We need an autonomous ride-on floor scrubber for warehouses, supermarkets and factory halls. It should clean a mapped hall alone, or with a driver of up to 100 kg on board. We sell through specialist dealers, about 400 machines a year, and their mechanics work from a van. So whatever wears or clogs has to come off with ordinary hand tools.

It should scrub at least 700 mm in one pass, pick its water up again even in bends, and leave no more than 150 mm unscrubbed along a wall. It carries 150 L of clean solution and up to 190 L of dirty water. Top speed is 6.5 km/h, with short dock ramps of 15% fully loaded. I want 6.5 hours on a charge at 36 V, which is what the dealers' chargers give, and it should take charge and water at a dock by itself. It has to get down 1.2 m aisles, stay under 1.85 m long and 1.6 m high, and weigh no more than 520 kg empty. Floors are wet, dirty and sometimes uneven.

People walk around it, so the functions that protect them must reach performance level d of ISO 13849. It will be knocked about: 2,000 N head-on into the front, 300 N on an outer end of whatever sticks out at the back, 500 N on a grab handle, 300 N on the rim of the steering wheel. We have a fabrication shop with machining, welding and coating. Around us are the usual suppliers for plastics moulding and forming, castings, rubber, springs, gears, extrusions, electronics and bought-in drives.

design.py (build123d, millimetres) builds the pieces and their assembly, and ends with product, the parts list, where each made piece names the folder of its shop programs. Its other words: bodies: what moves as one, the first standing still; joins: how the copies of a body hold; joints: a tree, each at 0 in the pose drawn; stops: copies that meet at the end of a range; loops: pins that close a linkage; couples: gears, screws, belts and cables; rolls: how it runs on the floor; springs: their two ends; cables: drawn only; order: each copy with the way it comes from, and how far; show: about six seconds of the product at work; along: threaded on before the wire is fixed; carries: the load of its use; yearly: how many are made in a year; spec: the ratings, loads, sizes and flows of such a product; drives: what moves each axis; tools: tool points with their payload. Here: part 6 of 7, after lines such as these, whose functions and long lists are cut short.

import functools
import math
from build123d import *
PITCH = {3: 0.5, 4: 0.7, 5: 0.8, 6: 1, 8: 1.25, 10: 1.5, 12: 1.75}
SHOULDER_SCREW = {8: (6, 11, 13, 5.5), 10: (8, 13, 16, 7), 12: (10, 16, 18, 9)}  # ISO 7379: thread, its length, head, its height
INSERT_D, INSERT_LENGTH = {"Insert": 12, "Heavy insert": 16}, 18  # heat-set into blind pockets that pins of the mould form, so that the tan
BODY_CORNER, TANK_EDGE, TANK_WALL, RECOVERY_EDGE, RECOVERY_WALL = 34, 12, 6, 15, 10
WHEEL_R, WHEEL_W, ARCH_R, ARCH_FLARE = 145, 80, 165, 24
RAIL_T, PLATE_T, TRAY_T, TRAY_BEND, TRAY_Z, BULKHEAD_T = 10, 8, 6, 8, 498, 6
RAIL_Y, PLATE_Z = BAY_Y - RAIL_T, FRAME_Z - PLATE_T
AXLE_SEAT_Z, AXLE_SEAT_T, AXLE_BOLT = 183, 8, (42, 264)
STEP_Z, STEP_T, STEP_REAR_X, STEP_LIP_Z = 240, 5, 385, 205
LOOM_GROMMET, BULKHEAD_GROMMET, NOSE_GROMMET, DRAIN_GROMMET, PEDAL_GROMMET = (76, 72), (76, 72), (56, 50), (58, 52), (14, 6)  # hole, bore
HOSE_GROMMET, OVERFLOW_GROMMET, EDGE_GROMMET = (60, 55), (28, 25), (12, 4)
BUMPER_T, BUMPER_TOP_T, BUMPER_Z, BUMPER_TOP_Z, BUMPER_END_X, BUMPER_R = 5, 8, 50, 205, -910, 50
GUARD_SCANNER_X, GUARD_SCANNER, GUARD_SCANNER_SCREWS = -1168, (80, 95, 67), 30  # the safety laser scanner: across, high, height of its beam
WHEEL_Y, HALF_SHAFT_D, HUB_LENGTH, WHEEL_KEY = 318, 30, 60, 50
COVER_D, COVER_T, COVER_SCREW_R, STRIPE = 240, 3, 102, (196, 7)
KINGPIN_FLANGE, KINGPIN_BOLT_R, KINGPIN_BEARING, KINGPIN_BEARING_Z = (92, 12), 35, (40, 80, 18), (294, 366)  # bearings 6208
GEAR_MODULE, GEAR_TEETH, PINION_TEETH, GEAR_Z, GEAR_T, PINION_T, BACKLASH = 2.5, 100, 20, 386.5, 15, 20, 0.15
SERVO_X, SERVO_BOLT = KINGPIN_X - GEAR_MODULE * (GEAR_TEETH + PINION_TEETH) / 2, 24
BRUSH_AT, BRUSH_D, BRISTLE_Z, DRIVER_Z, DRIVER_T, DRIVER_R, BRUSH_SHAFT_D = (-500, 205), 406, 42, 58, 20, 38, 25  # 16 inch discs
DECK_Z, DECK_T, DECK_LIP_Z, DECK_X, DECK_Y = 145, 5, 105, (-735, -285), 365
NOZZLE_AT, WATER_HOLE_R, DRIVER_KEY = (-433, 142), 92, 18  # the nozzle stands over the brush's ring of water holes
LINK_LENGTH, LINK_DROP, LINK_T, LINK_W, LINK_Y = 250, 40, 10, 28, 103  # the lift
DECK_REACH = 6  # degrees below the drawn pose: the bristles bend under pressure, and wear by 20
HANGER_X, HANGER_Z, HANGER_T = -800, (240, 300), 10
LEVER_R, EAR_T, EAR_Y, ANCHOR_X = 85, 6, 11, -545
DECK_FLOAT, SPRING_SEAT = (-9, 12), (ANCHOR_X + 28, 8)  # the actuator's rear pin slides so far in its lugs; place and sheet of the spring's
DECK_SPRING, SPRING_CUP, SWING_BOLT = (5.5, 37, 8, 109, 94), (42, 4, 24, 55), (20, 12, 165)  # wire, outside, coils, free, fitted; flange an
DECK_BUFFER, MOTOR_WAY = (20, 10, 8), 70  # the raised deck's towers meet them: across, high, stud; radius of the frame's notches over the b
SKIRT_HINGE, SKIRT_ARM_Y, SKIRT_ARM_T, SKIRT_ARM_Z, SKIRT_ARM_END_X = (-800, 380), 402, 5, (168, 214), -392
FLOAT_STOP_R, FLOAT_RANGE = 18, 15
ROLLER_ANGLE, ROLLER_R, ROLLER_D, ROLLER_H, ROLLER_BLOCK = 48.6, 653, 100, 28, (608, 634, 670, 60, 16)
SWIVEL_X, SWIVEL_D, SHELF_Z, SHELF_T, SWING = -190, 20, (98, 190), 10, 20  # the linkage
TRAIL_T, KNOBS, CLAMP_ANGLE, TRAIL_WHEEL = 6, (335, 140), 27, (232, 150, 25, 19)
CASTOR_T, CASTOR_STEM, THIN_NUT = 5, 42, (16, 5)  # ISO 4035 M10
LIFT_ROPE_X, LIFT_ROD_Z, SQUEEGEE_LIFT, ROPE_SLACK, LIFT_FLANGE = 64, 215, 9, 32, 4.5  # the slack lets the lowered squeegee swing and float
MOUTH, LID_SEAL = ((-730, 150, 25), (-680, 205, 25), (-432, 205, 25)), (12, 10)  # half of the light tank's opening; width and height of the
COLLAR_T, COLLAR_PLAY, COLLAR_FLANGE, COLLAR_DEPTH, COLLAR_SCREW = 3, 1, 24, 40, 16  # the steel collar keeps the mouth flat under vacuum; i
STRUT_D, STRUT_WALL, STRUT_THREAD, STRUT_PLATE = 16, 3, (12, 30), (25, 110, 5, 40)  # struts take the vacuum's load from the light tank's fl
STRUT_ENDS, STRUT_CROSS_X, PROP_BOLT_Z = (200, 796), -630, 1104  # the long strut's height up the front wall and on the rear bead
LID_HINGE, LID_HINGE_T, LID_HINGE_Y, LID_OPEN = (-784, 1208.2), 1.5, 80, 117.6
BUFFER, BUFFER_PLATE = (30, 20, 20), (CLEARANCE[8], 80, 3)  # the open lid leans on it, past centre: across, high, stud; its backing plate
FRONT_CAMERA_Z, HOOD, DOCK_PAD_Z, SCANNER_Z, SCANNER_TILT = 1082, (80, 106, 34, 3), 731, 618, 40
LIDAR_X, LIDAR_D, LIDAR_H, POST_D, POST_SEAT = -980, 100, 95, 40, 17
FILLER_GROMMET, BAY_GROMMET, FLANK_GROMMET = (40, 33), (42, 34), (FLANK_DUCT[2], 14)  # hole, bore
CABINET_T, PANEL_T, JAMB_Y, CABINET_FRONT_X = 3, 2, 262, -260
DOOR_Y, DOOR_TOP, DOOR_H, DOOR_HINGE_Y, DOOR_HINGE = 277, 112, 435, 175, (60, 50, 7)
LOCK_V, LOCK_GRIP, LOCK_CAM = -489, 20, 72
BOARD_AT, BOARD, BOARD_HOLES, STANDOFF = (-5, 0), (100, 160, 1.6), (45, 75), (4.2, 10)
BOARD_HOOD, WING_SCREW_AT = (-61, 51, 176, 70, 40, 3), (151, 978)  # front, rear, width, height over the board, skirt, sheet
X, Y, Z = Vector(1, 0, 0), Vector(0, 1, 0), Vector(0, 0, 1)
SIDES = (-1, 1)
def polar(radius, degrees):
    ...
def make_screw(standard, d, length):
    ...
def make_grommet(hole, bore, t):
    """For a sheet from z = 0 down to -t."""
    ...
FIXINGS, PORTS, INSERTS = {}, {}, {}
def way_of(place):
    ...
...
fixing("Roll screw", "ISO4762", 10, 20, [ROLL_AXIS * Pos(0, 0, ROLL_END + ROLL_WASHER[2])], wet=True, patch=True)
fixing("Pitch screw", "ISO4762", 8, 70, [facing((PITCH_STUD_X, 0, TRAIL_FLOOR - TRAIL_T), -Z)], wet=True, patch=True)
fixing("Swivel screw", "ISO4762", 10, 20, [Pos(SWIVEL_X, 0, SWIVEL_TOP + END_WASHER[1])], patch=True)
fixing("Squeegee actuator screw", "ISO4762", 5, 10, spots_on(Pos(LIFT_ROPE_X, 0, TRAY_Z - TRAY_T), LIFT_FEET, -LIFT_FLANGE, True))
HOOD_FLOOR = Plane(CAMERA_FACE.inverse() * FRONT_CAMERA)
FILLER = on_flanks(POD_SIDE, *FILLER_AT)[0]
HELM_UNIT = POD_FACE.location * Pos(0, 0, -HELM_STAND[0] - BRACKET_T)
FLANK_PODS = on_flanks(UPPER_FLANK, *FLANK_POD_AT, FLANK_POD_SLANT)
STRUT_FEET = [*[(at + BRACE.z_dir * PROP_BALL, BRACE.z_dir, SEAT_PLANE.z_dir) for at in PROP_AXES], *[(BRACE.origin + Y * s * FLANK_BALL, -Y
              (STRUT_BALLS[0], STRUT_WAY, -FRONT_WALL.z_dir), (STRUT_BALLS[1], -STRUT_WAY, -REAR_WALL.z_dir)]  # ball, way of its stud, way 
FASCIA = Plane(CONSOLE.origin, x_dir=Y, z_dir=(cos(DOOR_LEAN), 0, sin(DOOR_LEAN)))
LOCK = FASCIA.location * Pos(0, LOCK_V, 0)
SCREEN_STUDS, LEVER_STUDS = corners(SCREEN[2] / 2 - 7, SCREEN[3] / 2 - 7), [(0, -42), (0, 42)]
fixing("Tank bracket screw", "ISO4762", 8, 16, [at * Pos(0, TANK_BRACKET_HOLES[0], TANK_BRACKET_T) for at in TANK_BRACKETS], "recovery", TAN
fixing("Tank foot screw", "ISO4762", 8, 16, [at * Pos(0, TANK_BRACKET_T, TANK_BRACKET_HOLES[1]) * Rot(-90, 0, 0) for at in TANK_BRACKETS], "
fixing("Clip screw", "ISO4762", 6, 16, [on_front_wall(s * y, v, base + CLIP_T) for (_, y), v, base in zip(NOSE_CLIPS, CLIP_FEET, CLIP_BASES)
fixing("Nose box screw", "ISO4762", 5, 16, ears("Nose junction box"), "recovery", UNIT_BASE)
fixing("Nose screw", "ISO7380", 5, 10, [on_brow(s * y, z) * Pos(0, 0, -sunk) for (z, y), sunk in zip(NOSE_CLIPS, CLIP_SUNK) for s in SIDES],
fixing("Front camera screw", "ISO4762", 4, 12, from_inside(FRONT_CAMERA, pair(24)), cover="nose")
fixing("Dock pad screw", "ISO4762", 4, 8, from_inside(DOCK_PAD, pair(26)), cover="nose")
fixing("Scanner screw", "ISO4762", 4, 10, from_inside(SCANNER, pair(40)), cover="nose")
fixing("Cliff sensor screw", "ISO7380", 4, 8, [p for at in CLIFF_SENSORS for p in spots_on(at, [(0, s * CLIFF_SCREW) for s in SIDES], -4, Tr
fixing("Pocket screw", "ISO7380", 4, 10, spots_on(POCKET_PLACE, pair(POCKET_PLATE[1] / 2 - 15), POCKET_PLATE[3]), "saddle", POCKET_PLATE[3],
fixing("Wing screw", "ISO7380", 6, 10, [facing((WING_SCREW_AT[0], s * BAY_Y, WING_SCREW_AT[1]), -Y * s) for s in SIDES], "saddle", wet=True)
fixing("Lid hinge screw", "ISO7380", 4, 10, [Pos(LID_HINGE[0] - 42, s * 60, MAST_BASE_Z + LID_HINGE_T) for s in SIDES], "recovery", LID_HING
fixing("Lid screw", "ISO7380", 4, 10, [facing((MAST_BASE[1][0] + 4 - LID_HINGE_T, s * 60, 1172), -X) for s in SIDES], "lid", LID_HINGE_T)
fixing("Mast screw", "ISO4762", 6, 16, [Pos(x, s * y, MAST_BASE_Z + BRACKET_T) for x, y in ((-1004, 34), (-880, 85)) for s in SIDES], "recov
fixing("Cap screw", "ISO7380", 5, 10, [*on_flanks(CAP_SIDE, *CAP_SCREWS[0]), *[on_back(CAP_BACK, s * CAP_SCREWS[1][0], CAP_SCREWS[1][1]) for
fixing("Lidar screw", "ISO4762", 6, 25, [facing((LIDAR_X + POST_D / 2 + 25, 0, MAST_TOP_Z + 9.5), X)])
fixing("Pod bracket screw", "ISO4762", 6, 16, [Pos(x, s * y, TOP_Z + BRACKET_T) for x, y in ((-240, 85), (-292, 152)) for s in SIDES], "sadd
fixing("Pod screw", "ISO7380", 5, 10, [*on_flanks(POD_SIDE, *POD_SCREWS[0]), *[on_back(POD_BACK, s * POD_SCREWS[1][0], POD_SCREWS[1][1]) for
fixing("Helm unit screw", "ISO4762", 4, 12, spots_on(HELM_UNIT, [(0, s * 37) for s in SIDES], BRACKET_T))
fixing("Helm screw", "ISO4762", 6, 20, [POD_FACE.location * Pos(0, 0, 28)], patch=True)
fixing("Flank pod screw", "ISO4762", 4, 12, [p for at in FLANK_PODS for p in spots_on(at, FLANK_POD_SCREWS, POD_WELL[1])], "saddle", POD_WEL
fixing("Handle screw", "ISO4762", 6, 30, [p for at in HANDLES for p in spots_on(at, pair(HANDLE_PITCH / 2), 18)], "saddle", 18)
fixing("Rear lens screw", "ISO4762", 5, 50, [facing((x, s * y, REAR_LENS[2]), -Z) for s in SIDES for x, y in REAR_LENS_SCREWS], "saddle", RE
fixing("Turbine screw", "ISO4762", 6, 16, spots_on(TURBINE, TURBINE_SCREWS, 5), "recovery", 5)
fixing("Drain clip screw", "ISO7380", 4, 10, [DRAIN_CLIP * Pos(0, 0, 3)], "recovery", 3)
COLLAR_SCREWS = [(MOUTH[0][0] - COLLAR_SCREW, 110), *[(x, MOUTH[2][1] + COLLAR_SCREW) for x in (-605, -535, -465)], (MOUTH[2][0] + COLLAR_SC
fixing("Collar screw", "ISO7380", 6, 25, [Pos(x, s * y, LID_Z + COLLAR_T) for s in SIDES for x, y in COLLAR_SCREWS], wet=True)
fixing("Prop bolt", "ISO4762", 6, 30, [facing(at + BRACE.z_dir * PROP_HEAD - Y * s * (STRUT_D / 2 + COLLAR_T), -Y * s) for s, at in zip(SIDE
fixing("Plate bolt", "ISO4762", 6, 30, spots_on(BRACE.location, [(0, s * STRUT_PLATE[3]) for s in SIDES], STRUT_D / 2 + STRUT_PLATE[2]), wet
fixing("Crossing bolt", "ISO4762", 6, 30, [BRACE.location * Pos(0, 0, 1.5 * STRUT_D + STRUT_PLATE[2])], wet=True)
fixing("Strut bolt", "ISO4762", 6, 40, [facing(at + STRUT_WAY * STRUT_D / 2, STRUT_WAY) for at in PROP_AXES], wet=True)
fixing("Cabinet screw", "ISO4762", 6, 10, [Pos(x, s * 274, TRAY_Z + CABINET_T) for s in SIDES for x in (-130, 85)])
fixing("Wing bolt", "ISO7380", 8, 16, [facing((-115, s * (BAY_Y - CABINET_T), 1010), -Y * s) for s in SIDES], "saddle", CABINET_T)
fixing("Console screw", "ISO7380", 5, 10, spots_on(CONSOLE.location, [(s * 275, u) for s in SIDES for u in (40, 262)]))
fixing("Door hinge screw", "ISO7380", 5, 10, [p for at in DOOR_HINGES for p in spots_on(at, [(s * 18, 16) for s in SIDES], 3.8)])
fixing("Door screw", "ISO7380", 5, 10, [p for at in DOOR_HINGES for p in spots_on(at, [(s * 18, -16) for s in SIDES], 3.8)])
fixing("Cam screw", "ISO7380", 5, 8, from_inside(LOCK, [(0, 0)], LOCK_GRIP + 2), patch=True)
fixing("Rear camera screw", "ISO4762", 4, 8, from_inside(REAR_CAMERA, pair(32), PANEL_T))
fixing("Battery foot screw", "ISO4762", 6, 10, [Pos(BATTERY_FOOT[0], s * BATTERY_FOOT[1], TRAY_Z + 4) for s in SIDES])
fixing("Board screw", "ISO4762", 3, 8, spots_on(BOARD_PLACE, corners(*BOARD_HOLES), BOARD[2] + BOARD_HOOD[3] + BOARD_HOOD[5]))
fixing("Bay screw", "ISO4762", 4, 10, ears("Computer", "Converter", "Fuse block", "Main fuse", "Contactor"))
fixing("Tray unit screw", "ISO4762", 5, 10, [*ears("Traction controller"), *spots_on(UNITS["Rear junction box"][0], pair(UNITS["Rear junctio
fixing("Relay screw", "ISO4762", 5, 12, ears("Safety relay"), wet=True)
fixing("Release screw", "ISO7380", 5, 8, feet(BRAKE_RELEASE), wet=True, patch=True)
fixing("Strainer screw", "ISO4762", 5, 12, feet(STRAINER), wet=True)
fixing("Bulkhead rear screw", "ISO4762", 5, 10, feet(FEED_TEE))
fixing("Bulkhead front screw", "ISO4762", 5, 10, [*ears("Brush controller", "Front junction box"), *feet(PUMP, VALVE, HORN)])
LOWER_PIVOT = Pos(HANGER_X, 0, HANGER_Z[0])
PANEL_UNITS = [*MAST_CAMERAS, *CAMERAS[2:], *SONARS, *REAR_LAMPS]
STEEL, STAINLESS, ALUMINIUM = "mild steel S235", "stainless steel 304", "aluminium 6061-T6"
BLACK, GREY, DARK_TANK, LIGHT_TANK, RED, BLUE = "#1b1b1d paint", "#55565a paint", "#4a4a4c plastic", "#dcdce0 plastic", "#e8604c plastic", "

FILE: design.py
MADE = {
    (STEEL, BLACK): ["Frame side", "Frame plate", "Cross member", "Spring seat", "Battery tray", "Bulkhead", "Axle seat", "Cliff bracket", "Left foot well", "Right foot well", "Hump", "Hump cheek", "Link hanger", "Actuator lug", "Swivel shelf",
                     "Bumper wall", "Bumper top", "Bumper shelf", "Bumper post", "Guard rail", "Fork crown", "Fork cheek", "Deck", "Deck tower", "Deck link", "Lift tube", "Lift lever", "Catch bracket", "Left hinge post", "Right hinge post", "Left skirt arm", "Right skirt arm",
                     "Skirt link", "Left skirt carrier", "Right skirt carrier", "Carrier lug", "Trailing arm", "Trail sleeve", "Roll pin", "Roll tube", "Squeegee mount"],
    (STEEL, GREY): ["Left cabinet side", "Right cabinet side", "Board bay", "Console", "Camera recess", "Recess cheek"],
    (ALUMINIUM, GREY): ["Door"],
    (ALUMINIUM, BLACK): ["Pocket plate"],
    (STEEL, "zinc steel"): ["Sensor arm", "Tank bracket", "Lower nose clip", "Upper nose clip", "Mast bracket", "Lidar post", "Pod bracket", "Helm stand", "End washer", "Axle spacer", "Kingpin spacer", "Blade strip", "Brush driver",
                            "Yoke", "Swivel pin", "Buffer plate", "Spring cup"],
    ("steel C45", "blackened steel"): ["Kingpin", "Front axle", "Steering gear", "Steering pinion"],
    (STAINLESS, GREY): ["Squeegee bar", "Bar rear wall", "Bar front wall", "Hose stub"],
    (STAINLESS, "stainless steel"): ["Rear band", "Short band", "Front band", "Blade clamp", "Collar flange", "Left collar", "Right collar", "Tank prop", "Flank strut", "Long strut", "Strut plate", "Debris basket"],
    (ALUMINIUM, "aluminium"): ["Steering housing", "Roller block"],
    (ALUMINIUM, "#6c6e72 paint"): ["Wheel cover"],
    ("acrylic", BLUE): ["Wheel inlay", "Front lens"],
    ("acrylic", "clear"): ["Board hood"],
    ("acrylic", "black plastic"): ["Mast window"],
    ("spring steel", "zinc steel"): ["Deck spring"],
    ("rubber NR", RED): ["Skirt blade", "Rear blade", "Front blade"],
    ("rubber NBR", "black rubber"): ["Left mat", "Right mat"],
    ("HDPE", DARK_TANK): ["Left saddle", "Right saddle"],
    ("HDPE", LIGHT_TANK): ["Recovery tank", "Lid"],
    ("ABS", LIGHT_TANK): ["Nose", "Mast cap"],
    ("ABS", DARK_TANK): ["Pod"],
    ("ASA", LIGHT_TANK): ["Camera hood"],
    ("ASA", DARK_TANK): ["Flank pod"],
    ("PC", BLUE): ["Left rear lens", "Right rear lens"],
    ("FR4", "green"): ["Control board"]}


def xyz(point):
    return [round(v, 4) for v in (point.position if isinstance(point, Location) else Vector(point))]


def thread(male, d, start, end, pitch=None):
    return {"male": male, "d": d, "pitch": pitch or PITCH[d], "from": list(start), "to": list(end)}


def tapped_holes(d, spots, top, bottom):
    return [thread(False, d, (*spot, top), (*spot, bottom)) for spot in spots]


def bought(name, material, finish, grams, threads=()):
    return {"bought": name, "material": material, "finish": finish, "grams": grams, **({"threads": list(threads)} if threads else {})}


def screw_entry(standard, d, length, places, wet, patch):
    metal, lock = ("stainless steel", "stainless steel") if wet else ("steel", "zinc steel"), ", with thread-locking patch" * patch
    grams = round(make_screw(standard, d, length).volume * 0.0079)
    if standard == "ISO7379":
        size, reach, _, _ = SHOULDER_SCREW[d]
        return bought(f"socket shoulder screw, shoulder {d} x {length}, thread M{size} x {reach}{lock}", *metal, grams, [thread(True, size, (0, 0, -length), (0, 0, -length - reach))])
    if patch:
        return bought(f"socket screw {standard[:3]} {standard[3:]} M{d} x {length}{lock}", *metal, grams, [thread(True, d, (0, 0, 0), (0, 0, -length))])
    return {"bought": f"{standard} M{d}x{length}", **({"material": metal[0], "finish": metal[1]} if wet else {})}


def grommet_entry(sizes, wall, what="cable"):
    return bought(f"{what} grommet, EPDM, for a {sizes[0]} mm hole in a wall of {wall}", "rubber", "black rubber", max(1, round(make_grommet(*sizes, wall).volume * 0.0012)))


TRANSAXLE = "twin-motor transaxle; for each wheel a helical gearbox 26:1, a 36 V 750 W motor with encoder, and a spring brake with cable release"
STEERING_SERVO = "servo motor 36 V 200 W with its drive, encoder and planetary gearbox 25:1"
BRUSH_DRIVE = "brushless gear motor 36 V 450 W, planetary gearbox 14:1, 210 rpm"
DECK_DRIVE = "linear actuator 36 V, 2200 N, self-locking, with end switches and potentiometer"
SQUEEGEE_DRIVE = "linear actuator 36 V, 500 N, self-locking, with end switches"
HELM_SENSOR = "steer-by-wire unit 12 V, shaft 20, two-channel angle sensor with friction damper"
LIDAR_UNIT, STOP_UNIT, LOCK_UNIT = "3D lidar 360 degrees, 12 V 10 W, Ethernet", "mushroom stop button for a 22 mm hole, yellow collar 60, latching, 2 NC and 1 NO, 5 A", "quarter-turn key lock for a 19 mm hole, square end 8"
LID_HINGE_UNIT, DOOR_HINGE_UNIT, FLOAT_UNIT = "cranked torque hinge 160 x 1.5, stainless, 8 N m, slotted leaves", "torque hinge 60 x 50, stainless, 5 N m, for M5", "float shut-off cage with a 60 g ball and hose clip, for a 50 mm inlet"
LATCH_UNIT = "weld-on toggle latch 90 mm, stainless, adjustable, with a dipped lever"
FOOT_UNIT = "levelling foot M12 x 40, stainless stud with thread-locking patch, swivel base 50 with rubber pad"
BRUSH_UNIT = "disc scrubbing brush 16 inch, polypropylene bristles, three-cornered socket with a ferrite ring magnet, 65 N"
SWITCH_THREAD, PANEL_THREAD = [thread(True, 22, (0, 0, 0), (0, 0, -14), 1.5)], [thread(True, 20, (0, 0, 0), (0, 0, -11), 1.5)]
PLASTIC = "black plastic"
BOUGHT = {
    "Pedal": bought("foot pedal with Hall sensor and presence switch, 5 V, IP67", "pa6", PLASTIC, 320),
    "Transaxle": bought(TRANSAXLE, "aluminium", BLACK, 21000, tapped_holes(10, corners(*AXLE_BOLT), AXLE_SEAT_Z, AXLE_SEAT_Z - 24)),
    "Traction motor": bought(TRANSAXLE, "steel", BLACK, 7500),
    "Parking brake": bought(TRANSAXLE, "steel", BLACK, 1600),
    "Brake release": bought("over-centre release lever for two Bowden cables, with an interlock switch, IP67", "pa6", PLASTIC, 260),
    "Safety edge": bought("safety edge 64 x 34 to ISO 13856-2, EPDM on an aluminium rail, bent to the bumper, 8.2 kOhm", "foam", "black rubber", 1500,
                          [thread(False, 5, *[xyz(at * Pos(0, 0, -BUMPER_T - depth)) for depth in (0, 12)]) for at in FIXINGS["Edge screw"]["places"]]),
    "Cliff sensor": bought("optical cliff sensor 12 V, range 600, IP67", "pc", PLASTIC, 25),
    "Safety relay": bought("sealed safety relay 24 V, PL d, for a laser scanner, a safety edge and two cliff sensors; two contacts 2 A, contactor monitoring, muted in manual mode", "pa6", "#f2d818 plastic", 210),
    "Safety scanner": bought("safety laser scanner to IEC 61496 type 3, PL d, 24 V 6 W, protective field 5 m, switched by two encoder inputs, IP65", "aluminium", "black plastic", 500,
                             tapped_holes(5, corners(GUARD_SCANNER_SCREWS, GUARD_SCANNER_SCREWS), 0, 8)),
    "Fan": bought("axial fan 80 x 80 x 38, 12 V 10 W, 130 m3/h, 200 Pa, IP68", "pa6", PLASTIC, 170),
    "Grille mat": bought("filter mat 112 x 42 x 8, open-cell foam with a self-adhesive rim", "foam", "black rubber", 2),
    "Half shaft": bought(TRANSAXLE, "steel", "steel", 1100, tapped_holes(10, [(0, 0)], HUB_LENGTH - 1, HUB_LENGTH - 28)),
    "Wheel key": bought(f"parallel key DIN 6885 A 8 x 7 x {WHEEL_KEY}", "steel", "steel", 21),
    "Driver key": bought(f"parallel key DIN 6885 A 8 x 7 x {DRIVER_KEY}", "steel", "steel", 7),
    "Small key": bought("parallel key DIN 6885 A 5 x 5 x 16", "steel", "steel", 3),
    "Helm key": bought("parallel key DIN 6885 A 6 x 6 x 14", "steel", "steel", 4),
    "Rear wheel": bought("drive wheel 290 x 80, polyurethane on iron, bore 30 with keyway", "cast iron", "#2a2a2c plastic", 9500, tapped_holes(5, [polar(COVER_SCREW_R, a) for a in range(0, 360, 90)], WHEEL_W, WHEEL_W - 14)),
    "Front wheel": bought("wheel 250 x 70, polyurethane on iron, seats for two 6205", "cast iron", "#2a2a2c plastic", 6000),
    "Kingpin bearing outer": bought("ball bearing 6208-2RS, 40 x 80 x 18", "steel", "steel", 250),
    "Kingpin bearing inner": bought("ball bearing 6208-2RS, 40 x 80 x 18", "steel", "steel", 120),
    "Wheel bearing outer": {"bought": "BEARING 6205"},
    "Wheel bearing inner": {"bought": "BEARING 6205"},
    "Support ring": bought("support ring 40 x 50 x 2.5, steel, DIN 988", "steel", "steel", 13),
    "Magnet screw": bought("M10 x 20 screw with a diametral magnet and thread-locking patch, for an angle sensor", "stainless steel", "stainless steel", 30, [thread(True, 10, (0, 0, 0), (0, 0, -20))]),
    "Angle sensor": bought("absolute magnetic angle sensor 5 V, two channels, IP67", "pa6", PLASTIC, 40, tapped_holes(4, pair(11), 0, -10)),
    "Steering servo": bought(STEERING_SERVO, "aluminium", BLACK, 2600, tapped_holes(5, corners(SERVO_BOLT, SERVO_BOLT), 0, -12)),
    "Servo shaft": bought(STEERING_SERVO, "steel", "steel", 110, tapped_holes(5, [(0, 0)], GEAR_Z + PINION_T - 1.5, GEAR_Z + 5)),
    "Pinion washer": bought("large washer M5, 20 x 2", "steel", "zinc steel", 5),
    "Link bush": bought("flanged plain bush 12 x 14 x 9, flange 20, plastic", "pom", "grey plastic", 1),
    "Trail bush": bought("flanged plain bush 12 x 14 x 9, flange 20, plastic", "pom", "grey plastic", 1),
    "Swivel bush": bought("flanged plain bush 20 x 23 x 11.5, flange 30, plastic", "pom", "grey plastic", 2),
    "Roll bush": bought("flanged plain bush 25 x 28 x 21, flange 35, plastic", "pom", "grey plastic", 4),
    "Roll washer": bought("large washer ISO 7093 M10, 30 x 2.5", "stainless steel", "stainless steel", 12),
    "Slide washer": bought("washer 10.5 x 24 x 1.6", "stainless steel", "stainless steel", 5),
    "Swing bolt": bought(f"eye bolt DIN 444 LB M10 x {SWING_BOLT[2]}, long thread, 8.8", "steel", "zinc steel", 112, [thread(True, 10, (SWING_BOLT[2], 0, 0), (SWING_BOLT[2] - 70, 0, 0))]),
    "Deck buffer": bought("rubber buffer 20 x 10 with stud M6 x 8", "rubber", "black rubber", 10, [thread(True, 6, (0, 0, 0), (0, 0, -DECK_BUFFER[2]))]),
    "Skirt knob": bought("mushroom knob 25 with stud M6 x 5 and thread-locking patch", "pa6", PLASTIC, 9, [thread(True, 6, (0, 0, 0), (0, 0, -SKIRT_ARM_T))]),

    "Castor fork": bought(f"fixed castor fork for a wheel of 50, with stem M10 x {CASTOR_STEM}", "stainless steel", "stainless steel", 125,
                          [thread(True, 10, *[(0, 0, TRAIL_WHEEL[2] + 3 + CASTOR_T + z) for z in (0, CASTOR_STEM)]), thread(False, 6, (0, -10, 0), (0, -10 - CASTOR_T, 0))]),
    "Castor nut": bought("thin nut ISO 4035 M10", "stainless steel", "stainless steel", 6, tapped_holes(10, [(0, 0)], THIN_NUT[1], 0)),
    "Deck actuator": bought(DECK_DRIVE, "aluminium", BLACK, 1500),
    "Deck actuator rod": bought(DECK_DRIVE, "stainless steel", "stainless steel", 300),
    **{name: {"bought": size} for name, size in (("Actuator nut", "ISO7040 M8"), ("Deck nut", "ISO7040 M8"), ("Buffer nut", "ISO7040 M8"), ("Pin nut", "ISO7040 M10"), ("Spring nut", "ISO7040 M10"), ("Trail nut", "ISO4032 M10"), ("Pitch nut", "ISO4032 M8"), ("Skirt nut", "ISO4032 M6"), ("Eye nut", "ISO4032 M8"))},
    "Brush motor": bought(BRUSH_DRIVE, "aluminium", GREY, 7000),
    "Brush shaft": bought(BRUSH_DRIVE, "steel", "steel", 650, tapped_holes(10, [(0, 0)], DRIVER_Z + 26, DRIVER_Z + 0.5)),
    "Brush": bought(BRUSH_UNIT, "pp", PLASTIC, 2300),
    "Brush magnet": bought(BRUSH_UNIT, "ferrite magnet", "#3a3a3c plastic", 118),
    "Nozzle": bought("straight hose nozzle M10, hose 10 mm, brass", "brass", "brass", 26, [thread(True, 10, (0, 0, 0), (0, 0, -14))]),
    "Pot magnet": bought("ferrite pot magnet 32 x 8 with M5 stud, 80 N", "steel", "zinc steel", 36, [thread(True, 5, (0, 0, 0), (0, 0, -8))]),
    "Skirt washer": bought("thrust washer 12 x 24 x 2, plastic", "pom", "grey plastic", 1),
    "Trail wheel": bought("wheel 50 x 19, polyurethane, plain bore 8", "pu", PLASTIC, 42),
    "Wall roller": bought(f"bumper roller {ROLLER_D} x {ROLLER_H}, polyurethane, plain bore 10", "pu", PLASTIC, 190),
    "Eye bolt": bought("eye bolt DIN 580 M8, with thread-locking patch", "steel", "zinc steel", 50, [thread(True, 8, (0, 0, 0), (0, 0, -13))]),
    "Squeegee actuator": bought(SQUEEGEE_DRIVE, "aluminium", BLACK, 1100),
    "Squeegee actuator rod": bought(SQUEEGEE_DRIVE, "stainless steel", "stainless steel", 220),
    "Band latch": bought(LATCH_UNIT, "stainless steel", "stainless steel", 45),
    "Latch lever": bought(LATCH_UNIT, "stainless steel", "red plastic", 30),
    "Star knob": bought("star knob 50 with stud M8 x 14", "pa6", PLASTIC, 40, [thread(True, 8, (0, 0, 0), (0, 0, -14))]),
    "Lid seal": bought("soft lid seal 12 x 10, EPDM foam", "foam", "black rubber", 30),
    "Roof seal": bought("non-setting butyl sealant, gunned into the joints", "rubber", "black rubber", 90),
    "Lid hinge fixed leaf": bought(LID_HINGE_UNIT, "stainless steel", "stainless steel", 90),
    "Lid hinge moving leaf": bought(LID_HINGE_UNIT, "stainless steel", "stainless steel", 95),
    "Turbine": bought("three-stage vacuum motor 36 V 500 W, 16 kPa sealed, brushless, tangential discharge", "aluminium", "zinc steel", 2900),
    "Turbine gasket": bought("vacuum motor gasket 110 x 50 x 3, EPDM foam", "foam", "black rubber", 4),
    "Float cage": bought(FLOAT_UNIT, "pp", PLASTIC, 200),
    "Float ball": {**bought(FLOAT_UNIT, "pp", "white plastic", 60), "rattles": True},
    "Air filter": bought("washable filter sock 110 x 120, open-cell polyester foam, 30 ppi", "foam", "black rubber", 20),
    "Foot stud": bought(FOOT_UNIT, "stainless steel", "stainless steel", 55, [thread(True, STRUT_THREAD[0], (0, 0, 18), (0, 0, 58))]),
    "Foot base": bought(FOOT_UNIT, "pa6", PLASTIC, 18),
    **{name: {"bought": "ISO7040 M6", "material": "stainless steel", "finish": "stainless steel"} for name in ("Brace nut", "Collar nut")},
    "Collar washer": bought("washer ISO 7093, 6.4 x 18 x 1.6", "stainless steel", "stainless steel", 3),
    "Hose elbow": bought("spin-weld tank elbow for 38 mm hose, with a groove for a strainer, polyethylene", "hdpe", PLASTIC, 35),
    "Tank outlet": bought("spin-weld tank connector for 13 mm hose, polyethylene", "hdpe", PLASTIC, 8),
    "Tank spigot": bought("spin-weld tank connector for 38 mm hose, polyethylene", "hdpe", PLASTIC, 18),
    "Drain boss": bought("spin-weld tank boss G 3/8 with screw plug and seal, polyethylene", "hdpe", PLASTIC, 9),
    "Drain cock": bought("spin-weld tank cock for 19 mm hose, polyethylene", "hdpe", PLASTIC, 32),
    "Level switch": bought("level switch 5 V in a spin-weld polyethylene boss, for a 20 mm hole", "hdpe", PLASTIC, 30),
    "Overflow pipe": bought("spin-weld tank connector for 19 mm hose with a standpipe, polyethylene", "hdpe", PLASTIC, 12),
    "Lid buffer": bought("rubber buffer 30 x 20 with stud M8 x 20", "rubber", "black rubber", 32, [thread(True, 8, (0, 0, 0), (0, 0, -BUFFER[2]))]),
    "Well plug": bought("blanking plug 8.5, grey EPDM", "rubber", DARK_TANK, 0.3),
    "Drain clip": bought("pipe clip 46, nylon", "pa6", PLASTIC, 9),
    "Drain cuff": bought("drain hose cuff 38 with screw cap", "pp", PLASTIC, 60),
    "Grab handle": bought("bridge handle 146 x 50, glass-filled nylon, slotted for M6", "pa6", PLASTIC, 110),
    "Round camera": bought("panel camera 5 V, USB, M20 x 1.5, IP67", "pa6", PLASTIC, 15, PANEL_THREAD),
    "Front lamp": bought("LED lamp module 12 V 1 W, blue, with a spigot for a 20 mm hole", "pc", BLUE, 8),
    "Rear lamp": bought("panel LED lamp 12 V 1 W, blue, M20 x 1.5", "pc", BLUE, 8, PANEL_THREAD),
    "Sonar": bought("ultrasonic sensor 12 V, M20 x 1.5", "pa6", PLASTIC, 14, PANEL_THREAD),
    "Panel nut": bought("lock nut M20 x 1.5, nylon", "pa6", PLASTIC, 1, [thread(False, 20, (0, 0, 0), (0, 0, 4), 1.5)]),
    "Tube plug": bought("ribbed end plug for tube 25 x 2", "rubber", "black rubber", 5),
    "Silencer": bought("push-in exhaust silencer for 35 mm hose, EPDM", "rubber", "black rubber", 70),
    "Tray grommet": grommet_entry(LOOM_GROMMET, TRAY_T),
    "Hose grommet": grommet_entry(HOSE_GROMMET, TRAY_T, "hose"),
    "Overflow grommet": grommet_entry(OVERFLOW_GROMMET, TRAY_T, "hose"),
    "Edge grommet": grommet_entry(EDGE_GROMMET, BUMPER_T),
    "Bulkhead grommet": grommet_entry(BULKHEAD_GROMMET, BULKHEAD_T),
    "Nose grommet": grommet_entry(NOSE_GROMMET, PLATE_T, "pierceable membrane cable"),
    "Drain grommet": grommet_entry(DRAIN_GROMMET, PLATE_T, "hose"),
    "Pedal grommet": grommet_entry(PEDAL_GROMMET, STEP_T),
    "Flank grommet": grommet_entry(FLANK_GROMMET, CABINET_T),
    "Bay grommet": grommet_entry(BAY_GROMMET, PANEL_T),
    "Filler grommet": grommet_entry(FILLER_GROMMET, TANK_WALL, "sealing"),
    "Depth camera": bought("stereo depth camera 5 V, USB, field 86 high by 58 wide, in a wedge case", "aluminium", PLASTIC, 220,
                           [thread(False, 4, *[xyz(HOOD_FLOOR.from_local_coords((*spot, HOOD[3] + z))) for z in (0, 10)]) for spot in pair(24)]),
    "Rear camera": bought("stereo depth camera 90 mm, 5 V, USB", "aluminium", "grey plastic", 75, tapped_holes(4, pair(32), 0, 10)),
    "Dock pad": bought("docking pad, two fused charging contacts 60 A that are dead until docked, and a water coupling with check valve", "pa6", LIGHT_TANK, 140, tapped_holes(4, pair(26), 0, 6)),
    "Floor scanner": bought("3D time-of-flight scanner 12 V 3 W, field 100 wide by 45 high, in a wedge case", "pc", PLASTIC, 190, tapped_holes(4, pair(40), 0, 10)),
    "Lidar": bought(LIDAR_UNIT, "aluminium", "aluminium", 760, [thread(False, 6, (POST_D / 2 + 23, 0, 9), (POST_D / 2 + 0.1, 0, 9))]),
    "Lidar window": bought(LIDAR_UNIT, "pc", "#101418 plastic", 90),
    "Helm unit": bought(HELM_SENSOR, "aluminium", BLACK, 520, tapped_holes(4, [(0, s * 37) for s in SIDES], 0, -10)),
    "Helm shaft": bought(HELM_SENSOR, "steel", "steel", 180, tapped_holes(6, [(0, 0)], 17, 4)),
    "Steering wheel": bought("steering wheel 316, three spokes, with knob and hub cap, bore 20 with keyway", "pu", PLASTIC, 900),
    "Hub cap": bought("hub cap 56 for a steering wheel", "abs", PLASTIC, 12),
    "Filler neck": bought("elbow filler neck M48 x 3, spout 34", "pp", PLASTIC, 50, [thread(True, 48, tuple(FILLER.position), tuple((FILLER * Pos(0, 0, 24)).position), 3)]),
    "Filler nut": bought("lock ring M48 x 3", "pp", PLASTIC, 7, [thread(False, 48, (0, 0, 0), (0, 0, 6), 3)]),
    "Filler cap": bought("vented filler cap M48 x 3", "pp", "#f2d818 plastic", 45, [thread(False, 48, (0, 0, 0), (0, 0, 18), 3)]),
    "Screen": bought("10 inch touch screen 12 V 8 W, panel mount, IP65", "glass", "#15171a plastic", 900, [thread(True, 4, (*spot, 0), (*spot, -8)) for spot in SCREEN_STUDS]),
    "Keypad": bought("self-adhesive membrane keypad, 8 keys, CAN, 12 V", "pc", PLASTIC, 35),
    "Drive lever": bought("direction lever with Hall sensor, 5 V, panel mount with gasket, IP67", "pa6", PLASTIC, 150, [thread(True, 4, (*spot, 0), (*spot, -8)) for spot in LEVER_STUDS]),
    "Stud nut": {"bought": "ISO4032 M4"},
    "Emergency stop": bought(STOP_UNIT, "pa6", "#f0a818 plastic", 42, SWITCH_THREAD),
    "Emergency stop head": bought(STOP_UNIT, "pa6", "red plastic", 14),
    "Selector": bought("sealed two-way selector for a 22 mm hole, 2 A", "pa6", PLASTIC, 35, SWITCH_THREAD),
    "Key switch": bought("sealed key switch for a 22 mm hole, 16 A", "zinc", "chrome", 70, SWITCH_THREAD),
    "Push button": bought("sealed push button for a 22 mm hole, 2 A", "pa6", "#3a3a3c plastic", 30, SWITCH_THREAD),
    "Switch nut": bought("fixing ring M22 x 1.5", "pa6", "grey plastic", 3, [thread(False, 22, (0, 0, 0), (0, 0, 6), 1.5)]),
    "Door hinge fixed leaf": bought(DOOR_HINGE_UNIT, "stainless steel", "#77787c paint", 105),
    "Door hinge moving leaf": bought(DOOR_HINGE_UNIT, "stainless steel", "#77787c paint", 75),
    "Clinch nut": {"bought": "CLINCH M5"},
    "Bay nut": {"bought": "CLINCH M4"},
    "Lock barrel": bought(LOCK_UNIT, "zinc", "chrome", 21, [thread(True, 19, (0, 0, 0), (0, 0, 0.2 - LOCK_GRIP), 1)]),
    "Lock plug": bought(LOCK_UNIT, "zinc", "chrome", 18, tapped_holes(5, [(0, 0)], 8 - LOCK_GRIP, -1.8 - LOCK_GRIP)),
    "Lock cam": bought("lock cam 72 x 16 x 2, square hole 8", "steel", "zinc steel", 19),
    "Lock nut": bought("lock nut M19 x 1", "steel", "zinc steel", 3, [thread(False, 19, (0, 0, 0), (0, 0, 3), 1)]),
    "Battery": bought("lithium iron phosphate battery 36 V 200 Ah in a steel case, with management board, protection and thermistors", "steel", "#8c8d90 paint", 75000),
    "Standoff": {"bought": f"STANDOFF M3x{STANDOFF[1]}"},
    "Hood pillar": bought(f"hexagon pillar M3 x {BOARD_HOOD[3]}, male and female", "brass", "nickel", 14, [thread(True, 3, (0, 0, 0), (0, 0, -6)), *tapped_holes(3, [(0, 0)], BOARD_HOOD[3], BOARD_HOOD[3] - 8)]),
    "Console seal": bought("self-adhesive seal strip 4 x 2, EPDM foam", "foam", "black rubber", 3),
    "Door seal": bought("self-adhesive lip seal 20 x 3, EPDM", "rubber", "black rubber", 30),
    "Traction controller": bought("two-channel traction controller 36 V 2 x 75 A, CAN, with brake outputs and a release input", "aluminium", "aluminium", 1500),
    "Brush controller": bought("two-channel brushless motor controller 36 V 2 x 30 A, CAN", "aluminium", "aluminium", 750),
    "Junction box": bought("sealed junction box, 6 keyed sockets, 10 A", "pa6", PLASTIC, 220),
    "Nose junction box": bought("sealed junction box with USB and Ethernet hub, 13 keyed sockets, slotted ears", "pa6", PLASTIC, 420),
    "Computer": bought("embedded GPU computer 12 V 40 W, 16 GB, with IMU, Wi-Fi and 4G on a socket for an external antenna", "aluminium", BLACK, 1300),
    "Antenna": bought("self-adhesive Wi-Fi and 4G antenna 80 x 30 x 6, with a coaxial lead", "abs", PLASTIC, 20),
    "Converter": bought("DC-DC converter 36 V to 12 V, 120 W", "aluminium", "aluminium", 380),
    "Fuse block": bought("fuse block 58 V, five power ways and two control ways, with negative busbar", "pa6", PLASTIC, 320),
    "Main fuse": bought("fuse holder 58 V with a 150 A main fuse, an 80 A charge fuse and a 15 A tap", "pa6", PLASTIC, 140),
    "Contactor": bought("twin contactor, two 200 A contacts in series, each with its own 36 V coil, coil suppressor and mirror contact; with precharge", "pa6", "grey plastic", 950),
    "Pump": bought("diaphragm water pump 36 V 30 W, 3 L/min", "pp", PLASTIC, 800),
    "Water valve": bought("solenoid water valve 36 V 8 W, shut at rest, two outlets", "pa6", PLASTIC, 190),
    "Feed tee": bought("hose tee for 13 mm hose on a foot, with a 5 V pressure sensor", "pp", "white plastic", 60),
    "Strainer": bought("water strainer, 50 mesh, with a screw bowl and a shut-off cock", "pp", "white plastic", 110),
    "Horn": bought("horn 36 V 10 W", "steel", BLACK, 160),
    **{f"{kind} M{d}": bought(f"blind heat-set insert M{d}, body {INSERT_D[kind]} x {INSERT_LENGTH}, knurled brass, for polyethylene", "brass", "brass", round((INSERT_D[kind] ** 2 - d ** 2) * 0.12),
                              tapped_holes(d, [(0, 0)], 0, 2 - INSERT_LENGTH)) for kind, d in INSERTS},
    **{name: screw_entry(**screws_of) for name, screws_of in FIXINGS.items()}}


def one(*names):
    return [f"{name}-1" for name in names]


def copies(name, *numbers):
    return [f"{name}-{k}" for k in numbers]


def every(name, count=None):
    return copies(name, *range(1, (count or len(FIXINGS[name]["places"])) + 1))


def half_of(name, k, count=None):
    """The left (1) or right (2) half of a set."""
    names = every(name, count)
    return names[:len(names) // 2] if k == 1 else names[len(names) // 2:]


HANDS = ((1, "left", -1), (2, "right", 1))
BODIES = {
    "frame": one("Frame plate"),
    **{f"{hand} wheel": [f"{name}-{k}" for name in ("Half shaft", "Wheel key", "Rear wheel", "End washer", "Wheel screw", "Wheel cover", "Wheel inlay")] + half_of("Wheel cover screw", k) for k, hand, _ in HANDS},
    "fork": [*one("Fork crown", "Kingpin", "Kingpin spacer", "Support ring", "Steering gear", "Magnet screw", "Front axle"), "End washer-5", *every("Crown screw"), *every("Front axle screw"),
             *[c for name in ("Fork cheek", "Kingpin bearing inner", "Wheel bearing inner", "Axle spacer") for c in every(name, 2)]],
    "front wheel": ["Front wheel-1", *every("Wheel bearing outer", 2)],
    "pinion": one("Servo shaft", "Small key", "Steering pinion", "Pinion washer", "Pinion screw"),
    "lower links": [*every("Deck link", 2), "Lift tube-1", *every("Lift lever", 2), *every("Link pin", 2), *every("Deck pin", 2), *one("Actuator pin", "Actuator nut")],
    **{f"{hand} upper link": [f"{name}-{k + 2}" for name in ("Deck link", "Link pin", "Deck pin")] for k, hand, _ in HANDS},
    "deck": [*one("Deck", "Left hinge post", "Right hinge post"), *copies("Link bush", 5, 6, 7, 8), *every("Brush motor screw"), *every("Deck nut", 10),
             *[c for name in ("Deck tower", "Brush motor", "Nozzle", "Catch bracket", "Pot magnet", "Skirt washer", "Skirt hinge pin", "Pin nut", "Skirt stop") for c in every(name, 2)]],
    "deck anchor": [*one("Swing bolt", "Spring cup", "Spring nut"), "Actuator pin-2", "Actuator nut-2"],
    "deck actuator": one("Deck actuator"),
    "deck actuator rod": one("Deck actuator rod"),
    **{f"{hand} brush": [f"End washer-{k + 2}", *[f"{name}-{k}" for name in ("Brush shaft", "Driver key", "Brush driver", "Driver screw", "Brush", "Brush magnet")]] for k, hand, _ in HANDS},
    **{f"{hand} skirt arm": [f"{hand.title()} skirt arm-1", f"Float stop-{k}", f"Skirt knob-{k}", *half_of("Skirt arm pin", k), *half_of("Skirt nut", k, 4)] for k, hand, _ in HANDS},
    **{f"{hand} {end} skirt link": [f"Skirt link-{2 * k - 1 + j}"] for k, hand, _ in HANDS for j, end in enumerate(("front", "rear"))},
    **{f"{hand} skirt": [f"{hand.title()} skirt carrier-1", f"Skirt blade-{k}", f"Blade strip-{k}", *half_of("Carrier lug", k, 4), *half_of("Skirt carrier pin", k), *copies("Skirt nut", 2 * k + 3, 2 * k + 4), *half_of("Blade screw", k)] for k, hand, _ in HANDS},
    "yoke": [*one("Yoke", "Swivel pin", "Swivel screw", "Trail pin"), "End washer-6", "Trail nut-1"],
    "trail knuckle": [*one("Trail sleeve", "Roll pin", "Roll washer", "Roll screw"), *every("Trail bush", 2)],
    "squeegee": [*one("Trailing arm", "Roll tube", "Squeegee mount", "Pitch screw", "Eye bolt", "Eye nut", "Squeegee bar", "Bar rear wall", "Bar front wall", "Hose stub", "Rear blade", "Front blade", "Rear band", "Short band", "Front band", "Band latch", "Latch lever"),
                 "Trail sleeve-2", "Trail pin-2", "Trail nut-2", *copies("Trail bush", 3, 4), *every("Star knob", 4), *every("Castor nut", 4),
                 *[c for name in ("Roll bush", "Pitch nut", "Castor fork", "Roller block", "Blade clamp") for c in every(name, 2)], *[c for name in ("Band screw", "Front band screw", "Roller block screw", "Roller pin", "Trail wheel pin") for c in every(name)]],
    **{f"{hand} wall roller": [f"Wall roller-{k}"] for k, hand, _ in HANDS},
    **{f"{hand} trail wheel": [f"Trail wheel-{k}"] for k, hand, _ in HANDS},
    "squeegee actuator rod": one("Squeegee actuator rod"),
    "helm": one("Helm shaft", "Helm key", "Steering wheel", "Helm screw", "Hub cap"),
    "door": [*one("Door", "Lock barrel", "Lock nut"), *every("Door hinge moving leaf", 2), *every("Door screw"), *copies("Clinch nut", 5, 6, 7, 8)],
    "lock": one("Lock plug", "Lock cam", "Cam screw"),
    "lid": [*one("Lid", "Lid hinge moving leaf"), *every("Lid screw")]}

TANK_COPIES = {"recovery": "Recovery tank-1", "lid": "Lid-1", "left saddle": "Left saddle-1", "right saddle": "Right saddle-1"}
SEATED = [(f"{kind} M{d}-{k}", TANK_COPIES[into], seat) for (kind, d), seats in INSERTS.items() for k, (into, seat) in enumerate(seats, 1)]
DRAIN_COPIES = every("Drain boss", 3), [*copies("Drain boss", 4, 5), "Drain cock-1"]
BODIES["lid"] += [name for name, tank, _ in SEATED if tank == "Lid-1"]


def joined(kind, piece, *others):
    return [[other, piece, kind] for other in others]


JOINS = [
    # MIG fillet welds; the stainless squeegee bar is TIG stitch welded, its latch spot-welded, and the tanks' fittings are spin-welded
    *[j for k, hand, _ in HANDS for j in joined("weld", f"Frame side-{k}", *one("Frame plate", "Battery tray", "Bulkhead", f"{hand.title()} foot well"), f"Axle seat-{k}", *every("Cross member", 2))],
    *joined("weld", "Frame plate-1", *every("Link hanger", 2), *every("Actuator lug", 2), *every("Cross member", 2), "Spring seat-1"), *joined("weld", "Spring seat-1", *every("Actuator lug", 2)),
    *joined("weld", "Bulkhead-1", "Battery tray-1", *every("Swivel shelf", 2)),
    *joined("weld", "Hump-1", *every("Hump cheek", 2)),
    *[[f"Hump cheek-{k}", f"{hand.title()} foot well-1", "weld"] for k, hand, _ in HANDS],
    *joined("weld", "Bumper wall-1", *one("Bumper top", "Bumper shelf", "Guard rail")), *[j for plate in one("Bumper top", "Bumper shelf") for j in joined("weld", plate, *every("Bumper post", 2))],
    *joined("weld", "Collar flange-1", *one("Left collar", "Right collar")),
    *joined("weld", "Fork crown-1", *every("Fork cheek", 2)),
    *joined("weld", "Deck-1", *every("Deck tower", 2), *every("Catch bracket", 2), *one("Left hinge post", "Right hinge post")),
    *joined("weld", "Lift tube-1", *every("Deck link", 2), *every("Lift lever", 2)),
    *[j for k, hand, _ in HANDS for j in joined("weld", f"{hand.title()} skirt carrier-1", *half_of("Carrier lug", k, 4))],
    *joined("weld", "Yoke-1", "Swivel pin-1"), ["Roll pin-1", "Trail sleeve-1", "weld"], ["Roll tube-1", "Trailing arm-1", "weld"], ["Trail sleeve-2", "Squeegee mount-1", "weld"],
    *joined("weld", "Squeegee bar-1", *one("Bar rear wall", "Bar front wall", "Hose stub")), *joined("weld", "Band latch-1", *one("Rear band", "Short band")),
    *joined("weld", "Frame plate-1", *every("Cliff bracket", 2)), *joined("weld", "Mast bracket-1", "Lidar post-1"), *joined("weld", "Pod bracket-1", "Helm stand-1"),
    *joined("weld", "Board bay-1", *one("Left cabinet side", "Right cabinet side")),
    *joined("weld", "Console-1", "Camera recess-1", *every("Recess cheek", 2)),
    *[[insert, tank, "press"] for insert, tank, _ in SEATED],
    *joined("press", "Steering housing-1", *every("Kingpin bearing outer", 2)), *joined("press", "Kingpin-1", *every("Kingpin bearing inner", 2)),
    *joined("press", "Front wheel-1", *every("Wheel bearing outer", 2)), *joined("press", "Front axle-1", *every("Wheel bearing inner", 2)),
    *[[f"Link bush-{4 * j + n}", f"{holder}-{2 - n % 2}", "press"] for j, holder in enumerate(("Link hanger", "Deck tower")) for n in range(1, 5)],
    *[j for k in (1, 2) for j in joined("press", f"Trail sleeve-{k}", *half_of("Trail bush", k, 4))], *joined("press", "Roll tube-1", *every("Roll bush", 2)),
    *[[f"Swivel bush-{k}", f"Swivel shelf-{k}", "press"] for k in (1, 2)],
    *[j for k, hand, _ in HANDS for j in ([f"Wheel inlay-{k}", f"Wheel cover-{k}", "glue"], [f"Brush magnet-{k}", f"Brush-{k}", "press"], [f"Brush magnet-{k}", f"Brush driver-{k}", "magnet"],
                                          [f"{hand.title()} mat-1", f"{hand.title()} foot well-1", "glue"],
                                          *joined("weld", f"{hand.title()} saddle-1", f"Tank outlet-{k}", f"Tank spigot-{k}", *DRAIN_COPIES[k - 1]))],
    *joined("weld", "Recovery tank-1", "Level switch-1", *every("Hose elbow", 2)), *joined("weld", "Right saddle-1", "Overflow pipe-1", "Tank outlet-3"), *joined("glue", "Console-1", *one("Console seal", "Door seal"), *every("Grille mat", 2)),
    ["Air filter-1", "Float cage-1", "press"], ["Debris basket-1", "Hose elbow-1", "rests"],
    *[j for k, hand, _ in HANDS for j in (*joined("press", f"Flank pod-{k}", *half_of("Well plug", k, 4)), *joined("press", f"{hand.title()} cabinet side-1", *copies("Clinch nut", 2 * k + 7, 2 * k + 8)))],
    *joined("glue", "Nose-1", *every("Front lamp", 2), *every("Front lens", 2)), *joined("press", "Guard rail-1", *every("Tube plug", 2)), ["Silencer-1", "Battery tray-1", "press"],
    *joined("press", "Console-1", *every("Clinch nut", 4)), *joined("press", "Door-1", *copies("Clinch nut", 5, 6, 7, 8)), *joined("press", "Board bay-1", *every("Standoff", 4), *every("Bay nut", 10)),
    ["Lid seal-1", "Collar flange-1", "press"], ["Keypad-1", "Console-1", "glue"], ["Antenna-1", "Pod-1", "glue"], ["Float cage-1", "Turbine-1", "clamp"], ["Hub cap-1", "Steering wheel-1", "press"], ["Drain cuff-1", "Drain clip-1", "clamp"]]


def joint(name, on, moves, at, axis, span=None, kind="hinge", **words):
    return {"name": name, "type": kind, "on": on, "moves": moves, "at": xyz(at), "axis": xyz(axis), **({"range": list(span)} if span else {}), **words}


def loop(first, second, at):
    return {"between": [first, second], "at": xyz(at), "axis": xyz(Y)}


ANCHOR = Vector(ANCHOR_X, 0, LEVER_PIN.Z)
SKIRT_FEET = [at * Pos(SKIRT_LINK_LENGTH, 0, 0) for at in SKIRT_LINKS]
JOINTS = [
    *[joint(f"{hand} wheel", "frame", f"{hand} wheel", REAR_WHEELS[k - 1], -Y) for k, hand, _ in HANDS],
    joint("steering", "frame", "fork", KINGPIN * Pos(0, 0, KINGPIN_BEARING_Z[0]), Z, (-90, 90)),
    joint("pinion", "frame", "pinion", SERVO * Pos(0, 0, PLATE_Z), Z),
    joint("front wheel", "fork", "front wheel", FRONT_AXLE, -Y),
    joint("deck lift", "frame", "lower links", LOWER_PIVOT, -Y, (-DECK_REACH, round(2 * LINK_ANGLE, 1))),
    joint("deck float", "frame", "deck anchor", ANCHOR, X, DECK_FLOAT, "slide", after={"deck lift": DECK_REACH}),
    joint("deck level", "lower links", "deck", (TOWER_X, 0, HANGER_Z[0] - LINK_DROP), Y),
    *[joint(f"{hand} upper link", "frame", f"{hand} upper link", LINKS[1][k - 1], -Y) for k, hand, _ in HANDS],
    joint("deck actuator swing", "deck anchor", "deck actuator", ANCHOR, Y),
    joint("deck actuator stroke", "deck actuator", "deck actuator rod", ANCHOR - X * 150, -X, [round(end, 1) for end in DECK_STROKE], "slide"),
    *[joint(f"{hand} brush", "deck", f"{hand} brush", BRUSHES[k - 1] * Pos(0, 0, DECK_Z), Z * s) for k, hand, s in HANDS],
    *[j for k, hand, s in HANDS for j in (
        joint(f"{hand} skirt swing", "deck", f"{hand} skirt arm", (SKIRT_HINGE[0], s * SKIRT_HINGE[1], DECK_Z + 30), Z * s, (0, 90), holds_by=[f"Pot magnet-{k}", f"{hand.title()} skirt arm-1"]),
        joint(f"{hand} skirt float", f"{hand} skirt arm", f"{hand} front skirt link", SKIRT_LINKS[2 * k - 2], -Y, (0, FLOAT_RANGE)),
        joint(f"{hand} rear skirt link", f"{hand} skirt arm", f"{hand} rear skirt link", SKIRT_LINKS[2 * k - 1], -Y),
        joint(f"{hand} skirt level", f"{hand} front skirt link", f"{hand} skirt", SKIRT_FEET[2 * k - 2], Y))],
    joint("squeegee swing", "frame", "yoke", (SWIVEL_X, 0, SHELF_Z[0]), Z, (-SWING, SWING), holds_by="load"),

    joint("squeegee lift", "yoke", "trail knuckle", TRAIL_SLEEVES[0], -Y, (0, SQUEEGEE_LIFT)),
    joint("squeegee roll", "trail knuckle", "squeegee", ROLL_AXIS * Pos(0, 0, ROLL_SEAT), X, [s * round(ROLL_RANGE, 2) for s in SIDES], holds_by="load", after={"squeegee actuator stroke": LIFT_STROKE}),
    joint("squeegee actuator stroke", "frame", "squeegee actuator rod", (LIFT_ROPE_X, 0, LIFT_ROD_Z + 100), Z, (0, LIFT_STROKE), "slide"),
    *[joint(f"{hand} wall roller", "squeegee", f"{hand} wall roller", ROLLER_BLOCKS[k - 1] * Pos(0, 0, ROLLER_BLOCK[4] + 10), Z) for k, hand, _ in HANDS],
    *[joint(f"{hand} trail wheel", "squeegee", f"{hand} trail wheel", TRAIL_WHEELS[k - 1] * Pos(0, 0, 10), -Y) for k, hand, _ in HANDS],
    joint("steering wheel", "frame", "helm", HELM_UNIT, HELM.z_dir, holds_by=one("Helm unit", "Helm shaft")),
    joint("door", "frame", "door", FASCIA.location * Pos(0, -DOOR_TOP, DOOR_HINGE[2]), -Y, (0, 180), holds_by=one("Door hinge fixed leaf", "Door hinge moving leaf"), after={"lock": 90}),
    joint("lock", "door", "lock", LOCK, FASCIA.z_dir, (0, 90), holds_by=one("Lock barrel", "Lock plug")),
    joint("lid", "frame", "lid", (LID_HINGE[0], 0, LID_HINGE[1]), -Y, (0, LID_OPEN), holds_by=one("Lid hinge fixed leaf", "Lid hinge moving leaf"))]


def put(names, way=Z, travel=120, path=None):
    return {"put": [names] if isinstance(names, str) else list(names), **({"path": path} if path else {"from": xyz(way), "travel": travel})}


def group(name, *steps):
    return {"group": name, "steps": [s for step in steps for s in (step if isinstance(step, list) else [step])]}


def each_along(names, places, travel=60):
    """A step for each direction that those copies come from."""
    ways = {}
    for name, place in zip(names, places):
        ways.setdefault(tuple(xyz(way_of(place))), []).append(name)
    return [put(batch, way, travel) for way, batch in ways.items()]


def by_way(names, *moves):
    """moves: from its place outward."""
    return put(names, path=[xyz(move) for move in moves])


def drive_in(name, half=None, lift=20, then=None):
    """The steps for a set of screws. then: for a screw at that point, the further moves that lead out of a closed room."""
    names = half_of(name, half) if half else every(name)
    places, travel = [FIXINGS[name]["places"][int(n.rsplit("-")[-1]) - 1] for n in names], FIXINGS[name]["length"] + lift
    if not then:
        return each_along(names, places, travel)
    ways = {}
    for copy, place in zip(names, places):
        ways.setdefault(tuple(tuple(xyz(move)) for move in (way_of(place) * travel, *then(place.position))), []).append(copy)
    return [by_way(batch, *moves) for moves, batch in ways.items()]


def outward(point):
    return Y * math.copysign(1, point.Y)


DOWN, UP, STRUT_TURN = -Z * 700, Z * 700, 48
NUT_WAYS = [(12, -Z), (12, -Z), *[(12, -way_of(at)) for at in FLANK_PODS], (20, X), (20, X), (16, Z), (16, Z)]


def panel_nuts(*numbers):
    """Each comes off its unit's thread, and out by its cover's open side."""
    return [by_way(f"Panel nut-{k}", way_of(PANEL_UNITS[k - 1]) * -NUT_WAYS[k - 1][0], NUT_WAYS[k - 1][1] * 300) for k in numbers]


def strut_foot(k):
    return put([f"Foot stud-{k}", f"Foot base-{k}"], -STRUT_FEET[k - 1][1], 60)


def under_collar(name):
    """Each comes down off its screw, in under the collar, and up through the mouth."""
    inward = [-Y * 100 * s if y > MOUTH[2][1] else X * math.copysign(100, STRUT_CROSS_X - x) for s in SIDES for x, y in COLLAR_SCREWS]
    return [by_way(f"{name}-{k}", -Z * COLLAR_DEPTH, way, UP) for k, way in enumerate(inward, 1)]


def set_inserts(tank):
    return each_along(*zip(*[(name, seat) for name, holder, seat in SEATED if holder == tank]))


ORDER = group(
    "all",
    group("frame", put("Frame plate-1"), put([*every("Link hanger", 2), *every("Cross member", 2), *every("Actuator lug", 2), *every("Cliff bracket", 2)], -Z), put("Spring seat-1", -Z), put("Frame side-1", -Y), put("Frame side-2", Y), put(every("Axle seat", 2), -Z),
          group("bulkhead", put("Bulkhead-1"), put(every("Swivel shelf", 2), X)), put("@bulkhead", Z), put("Battery tray-1", Z),
          group("platform", put("Hump-1"), put(every("Hump cheek", 2), -Z), put("Left foot well-1", -Y), put("Right foot well-1", Y)), put("@platform", X)),
    put("@frame"), put(one("Silencer", "Tray grommet", "Hose grommet", "Overflow grommet", "Fan")), drive_in("Fan screw"), put("Bulkhead grommet-1", -X, 30), put(one("Nose grommet", "Drain grommet", "Pedal grommet"), -Z, 30),
    put(every("Link bush", 4)[::2], Y), put(every("Link bush", 4)[1::2], -Y), put("Swivel bush-1", -Z), by_way("Swivel bush-2", Z * 20, X * 150, DOWN),
    put(one("Brush controller", "Junction box", "Pump", "Water valve", "Horn"), -X, 90), drive_in("Bulkhead front screw", lift=110, then=lambda p: [DOWN]),
    put(one("Squeegee actuator", "Squeegee actuator rod"), -Z), drive_in("Squeegee actuator screw"),
    group("yoke", put("Yoke-1"), put("Swivel pin-1")), put("@yoke", -Z), by_way("End washer-6", Z * 20, X * 150, DOWN), drive_in("Swivel screw", then=lambda p: [X * 150, DOWN]),
    by_way("Feed tee-1", X * 120, DOWN), drive_in("Bulkhead rear screw", lift=110, then=lambda p: [DOWN]), put("Strainer-1", Y), drive_in("Strainer screw"),
    put(["Safety relay-1", "Brake release-1", *every("Deck buffer", 2)], -Z), drive_in("Relay screw"), drive_in("Release screw"),
    put(["Transaxle-1", *every("Traction motor", 2), *every("Parking brake", 2), *every("Half shaft", 2)], -Z), drive_in("Axle bolt", then=lambda p: [X * math.copysign(45, p.X), DOWN]),
    *[[put(f"Wheel key-{k}", X, 20), *[put(f"{name}-{k}", Y * s) for name in ("Rear wheel", "End washer", "Wheel screw")],
       group(f"{hand} wheel cover", put(f"Wheel cover-{k}"), put(f"Wheel inlay-{k}", Y * s)), put(f"@{hand} wheel cover", Y * s), *drive_in("Wheel cover screw", k)] for k, hand, s in HANDS],
    group("steering head", put("Steering housing-1"), put(one("Kingpin bearing outer", "Kingpin bearing inner"), -Z), put("Kingpin spacer-1"), put(["Kingpin bearing outer-2", "Kingpin bearing inner-2"], Z)),
    put("@steering head", -Z), drive_in("Housing screw"), put(one("Steering servo", "Servo shaft"), -Z), drive_in("Servo screw"), put("Small key-1", Plane(SERVO).x_dir, 20),
    put("Kingpin-1", -Z), put("Support ring-1"), put("Steering gear-1"), put("End washer-5"), put("Magnet screw-1"), put("Steering pinion-1"), put("Pinion washer-1"), drive_in("Pinion screw"),
    group("angle sensor", put("Sensor arm-1"), put("Angle sensor-1", -Z), drive_in("Angle sensor screw")), put("@angle sensor"), drive_in("Sensor arm screw"),
    group("fork", put("Fork crown-1"), put(every("Fork cheek", 2), -Z)), put("@fork", -Z), drive_in("Crown screw"),
    group("front wheel", put("Front wheel-1"), put("Front axle-1", Y), *[[put([f"Wheel bearing outer-{k}", f"Wheel bearing inner-{k}"], Y * s), put(f"Axle spacer-{k}", Y * s)] for k, _, s in HANDS]),
    put("@front wheel", -Z), drive_in("Front axle screw"),
    group("deck", put("Deck-1"), put([*every("Deck tower", 2), *every("Catch bracket", 2), *one("Left hinge post", "Right hinge post")]), put(copies("Link bush", 5, 7), Y), put(copies("Link bush", 6, 8), -Y),
          group("lower links", put("Lift tube-1"), put("Lift lever-1", -Y), put("Lift lever-2", Y), put("Deck link-1", -Y), put("Deck link-2", Y)),
          put("@lower links"), put(copies("Deck link", 3, 4)), drive_in("Deck pin"), put(every("Nozzle", 2)), drive_in("Skirt stop"),
          *[[put([f"Brush motor-{k}", f"Brush shaft-{k}"]), put(f"Pot magnet-{k}", Y * s)] for k, _, s in HANDS], drive_in("Brush motor screw"), put(every("Deck nut", 10), -Z, 40),
          put(every("Driver key", 2), X, 20), put(every("Brush driver", 2), -Z), put(copies("End washer", 3, 4), -Z), drive_in("Driver screw")),
    by_way("Swing bolt-1", -X * 205, DOWN), by_way(one("Deck actuator", "Deck actuator rod"), -X * 40, DOWN), put("Actuator pin-2", -Y, 60), put("Actuator nut-2", Y, 20),
    by_way("Deck spring-1", X * 132, DOWN), by_way("Spring cup-1", X * 95, DOWN), put("Spring nut-1", X, 45),
    put("@deck", -Z), drive_in("Link pin"), by_way("Actuator pin-1", -Y * 67, -X * 45, DOWN), by_way("Actuator nut-1", Y * 45, -X * 45, DOWN),
    group("bumper", put("Bumper wall-1"), put("Guard rail-1", Z), put("Bumper shelf-1", X), put(every("Bumper post", 2)), put("Bumper top-1"), put(every("Tube plug", 2), X), put("Safety edge-1", -Z), drive_in("Edge screw"),
          put("Edge grommet-1", X, 30), put("Safety scanner-1", X), drive_in("Safety scanner screw")),
    put("@bumper", -Z), drive_in("Bumper bolt", then=lambda p: [DOWN]),
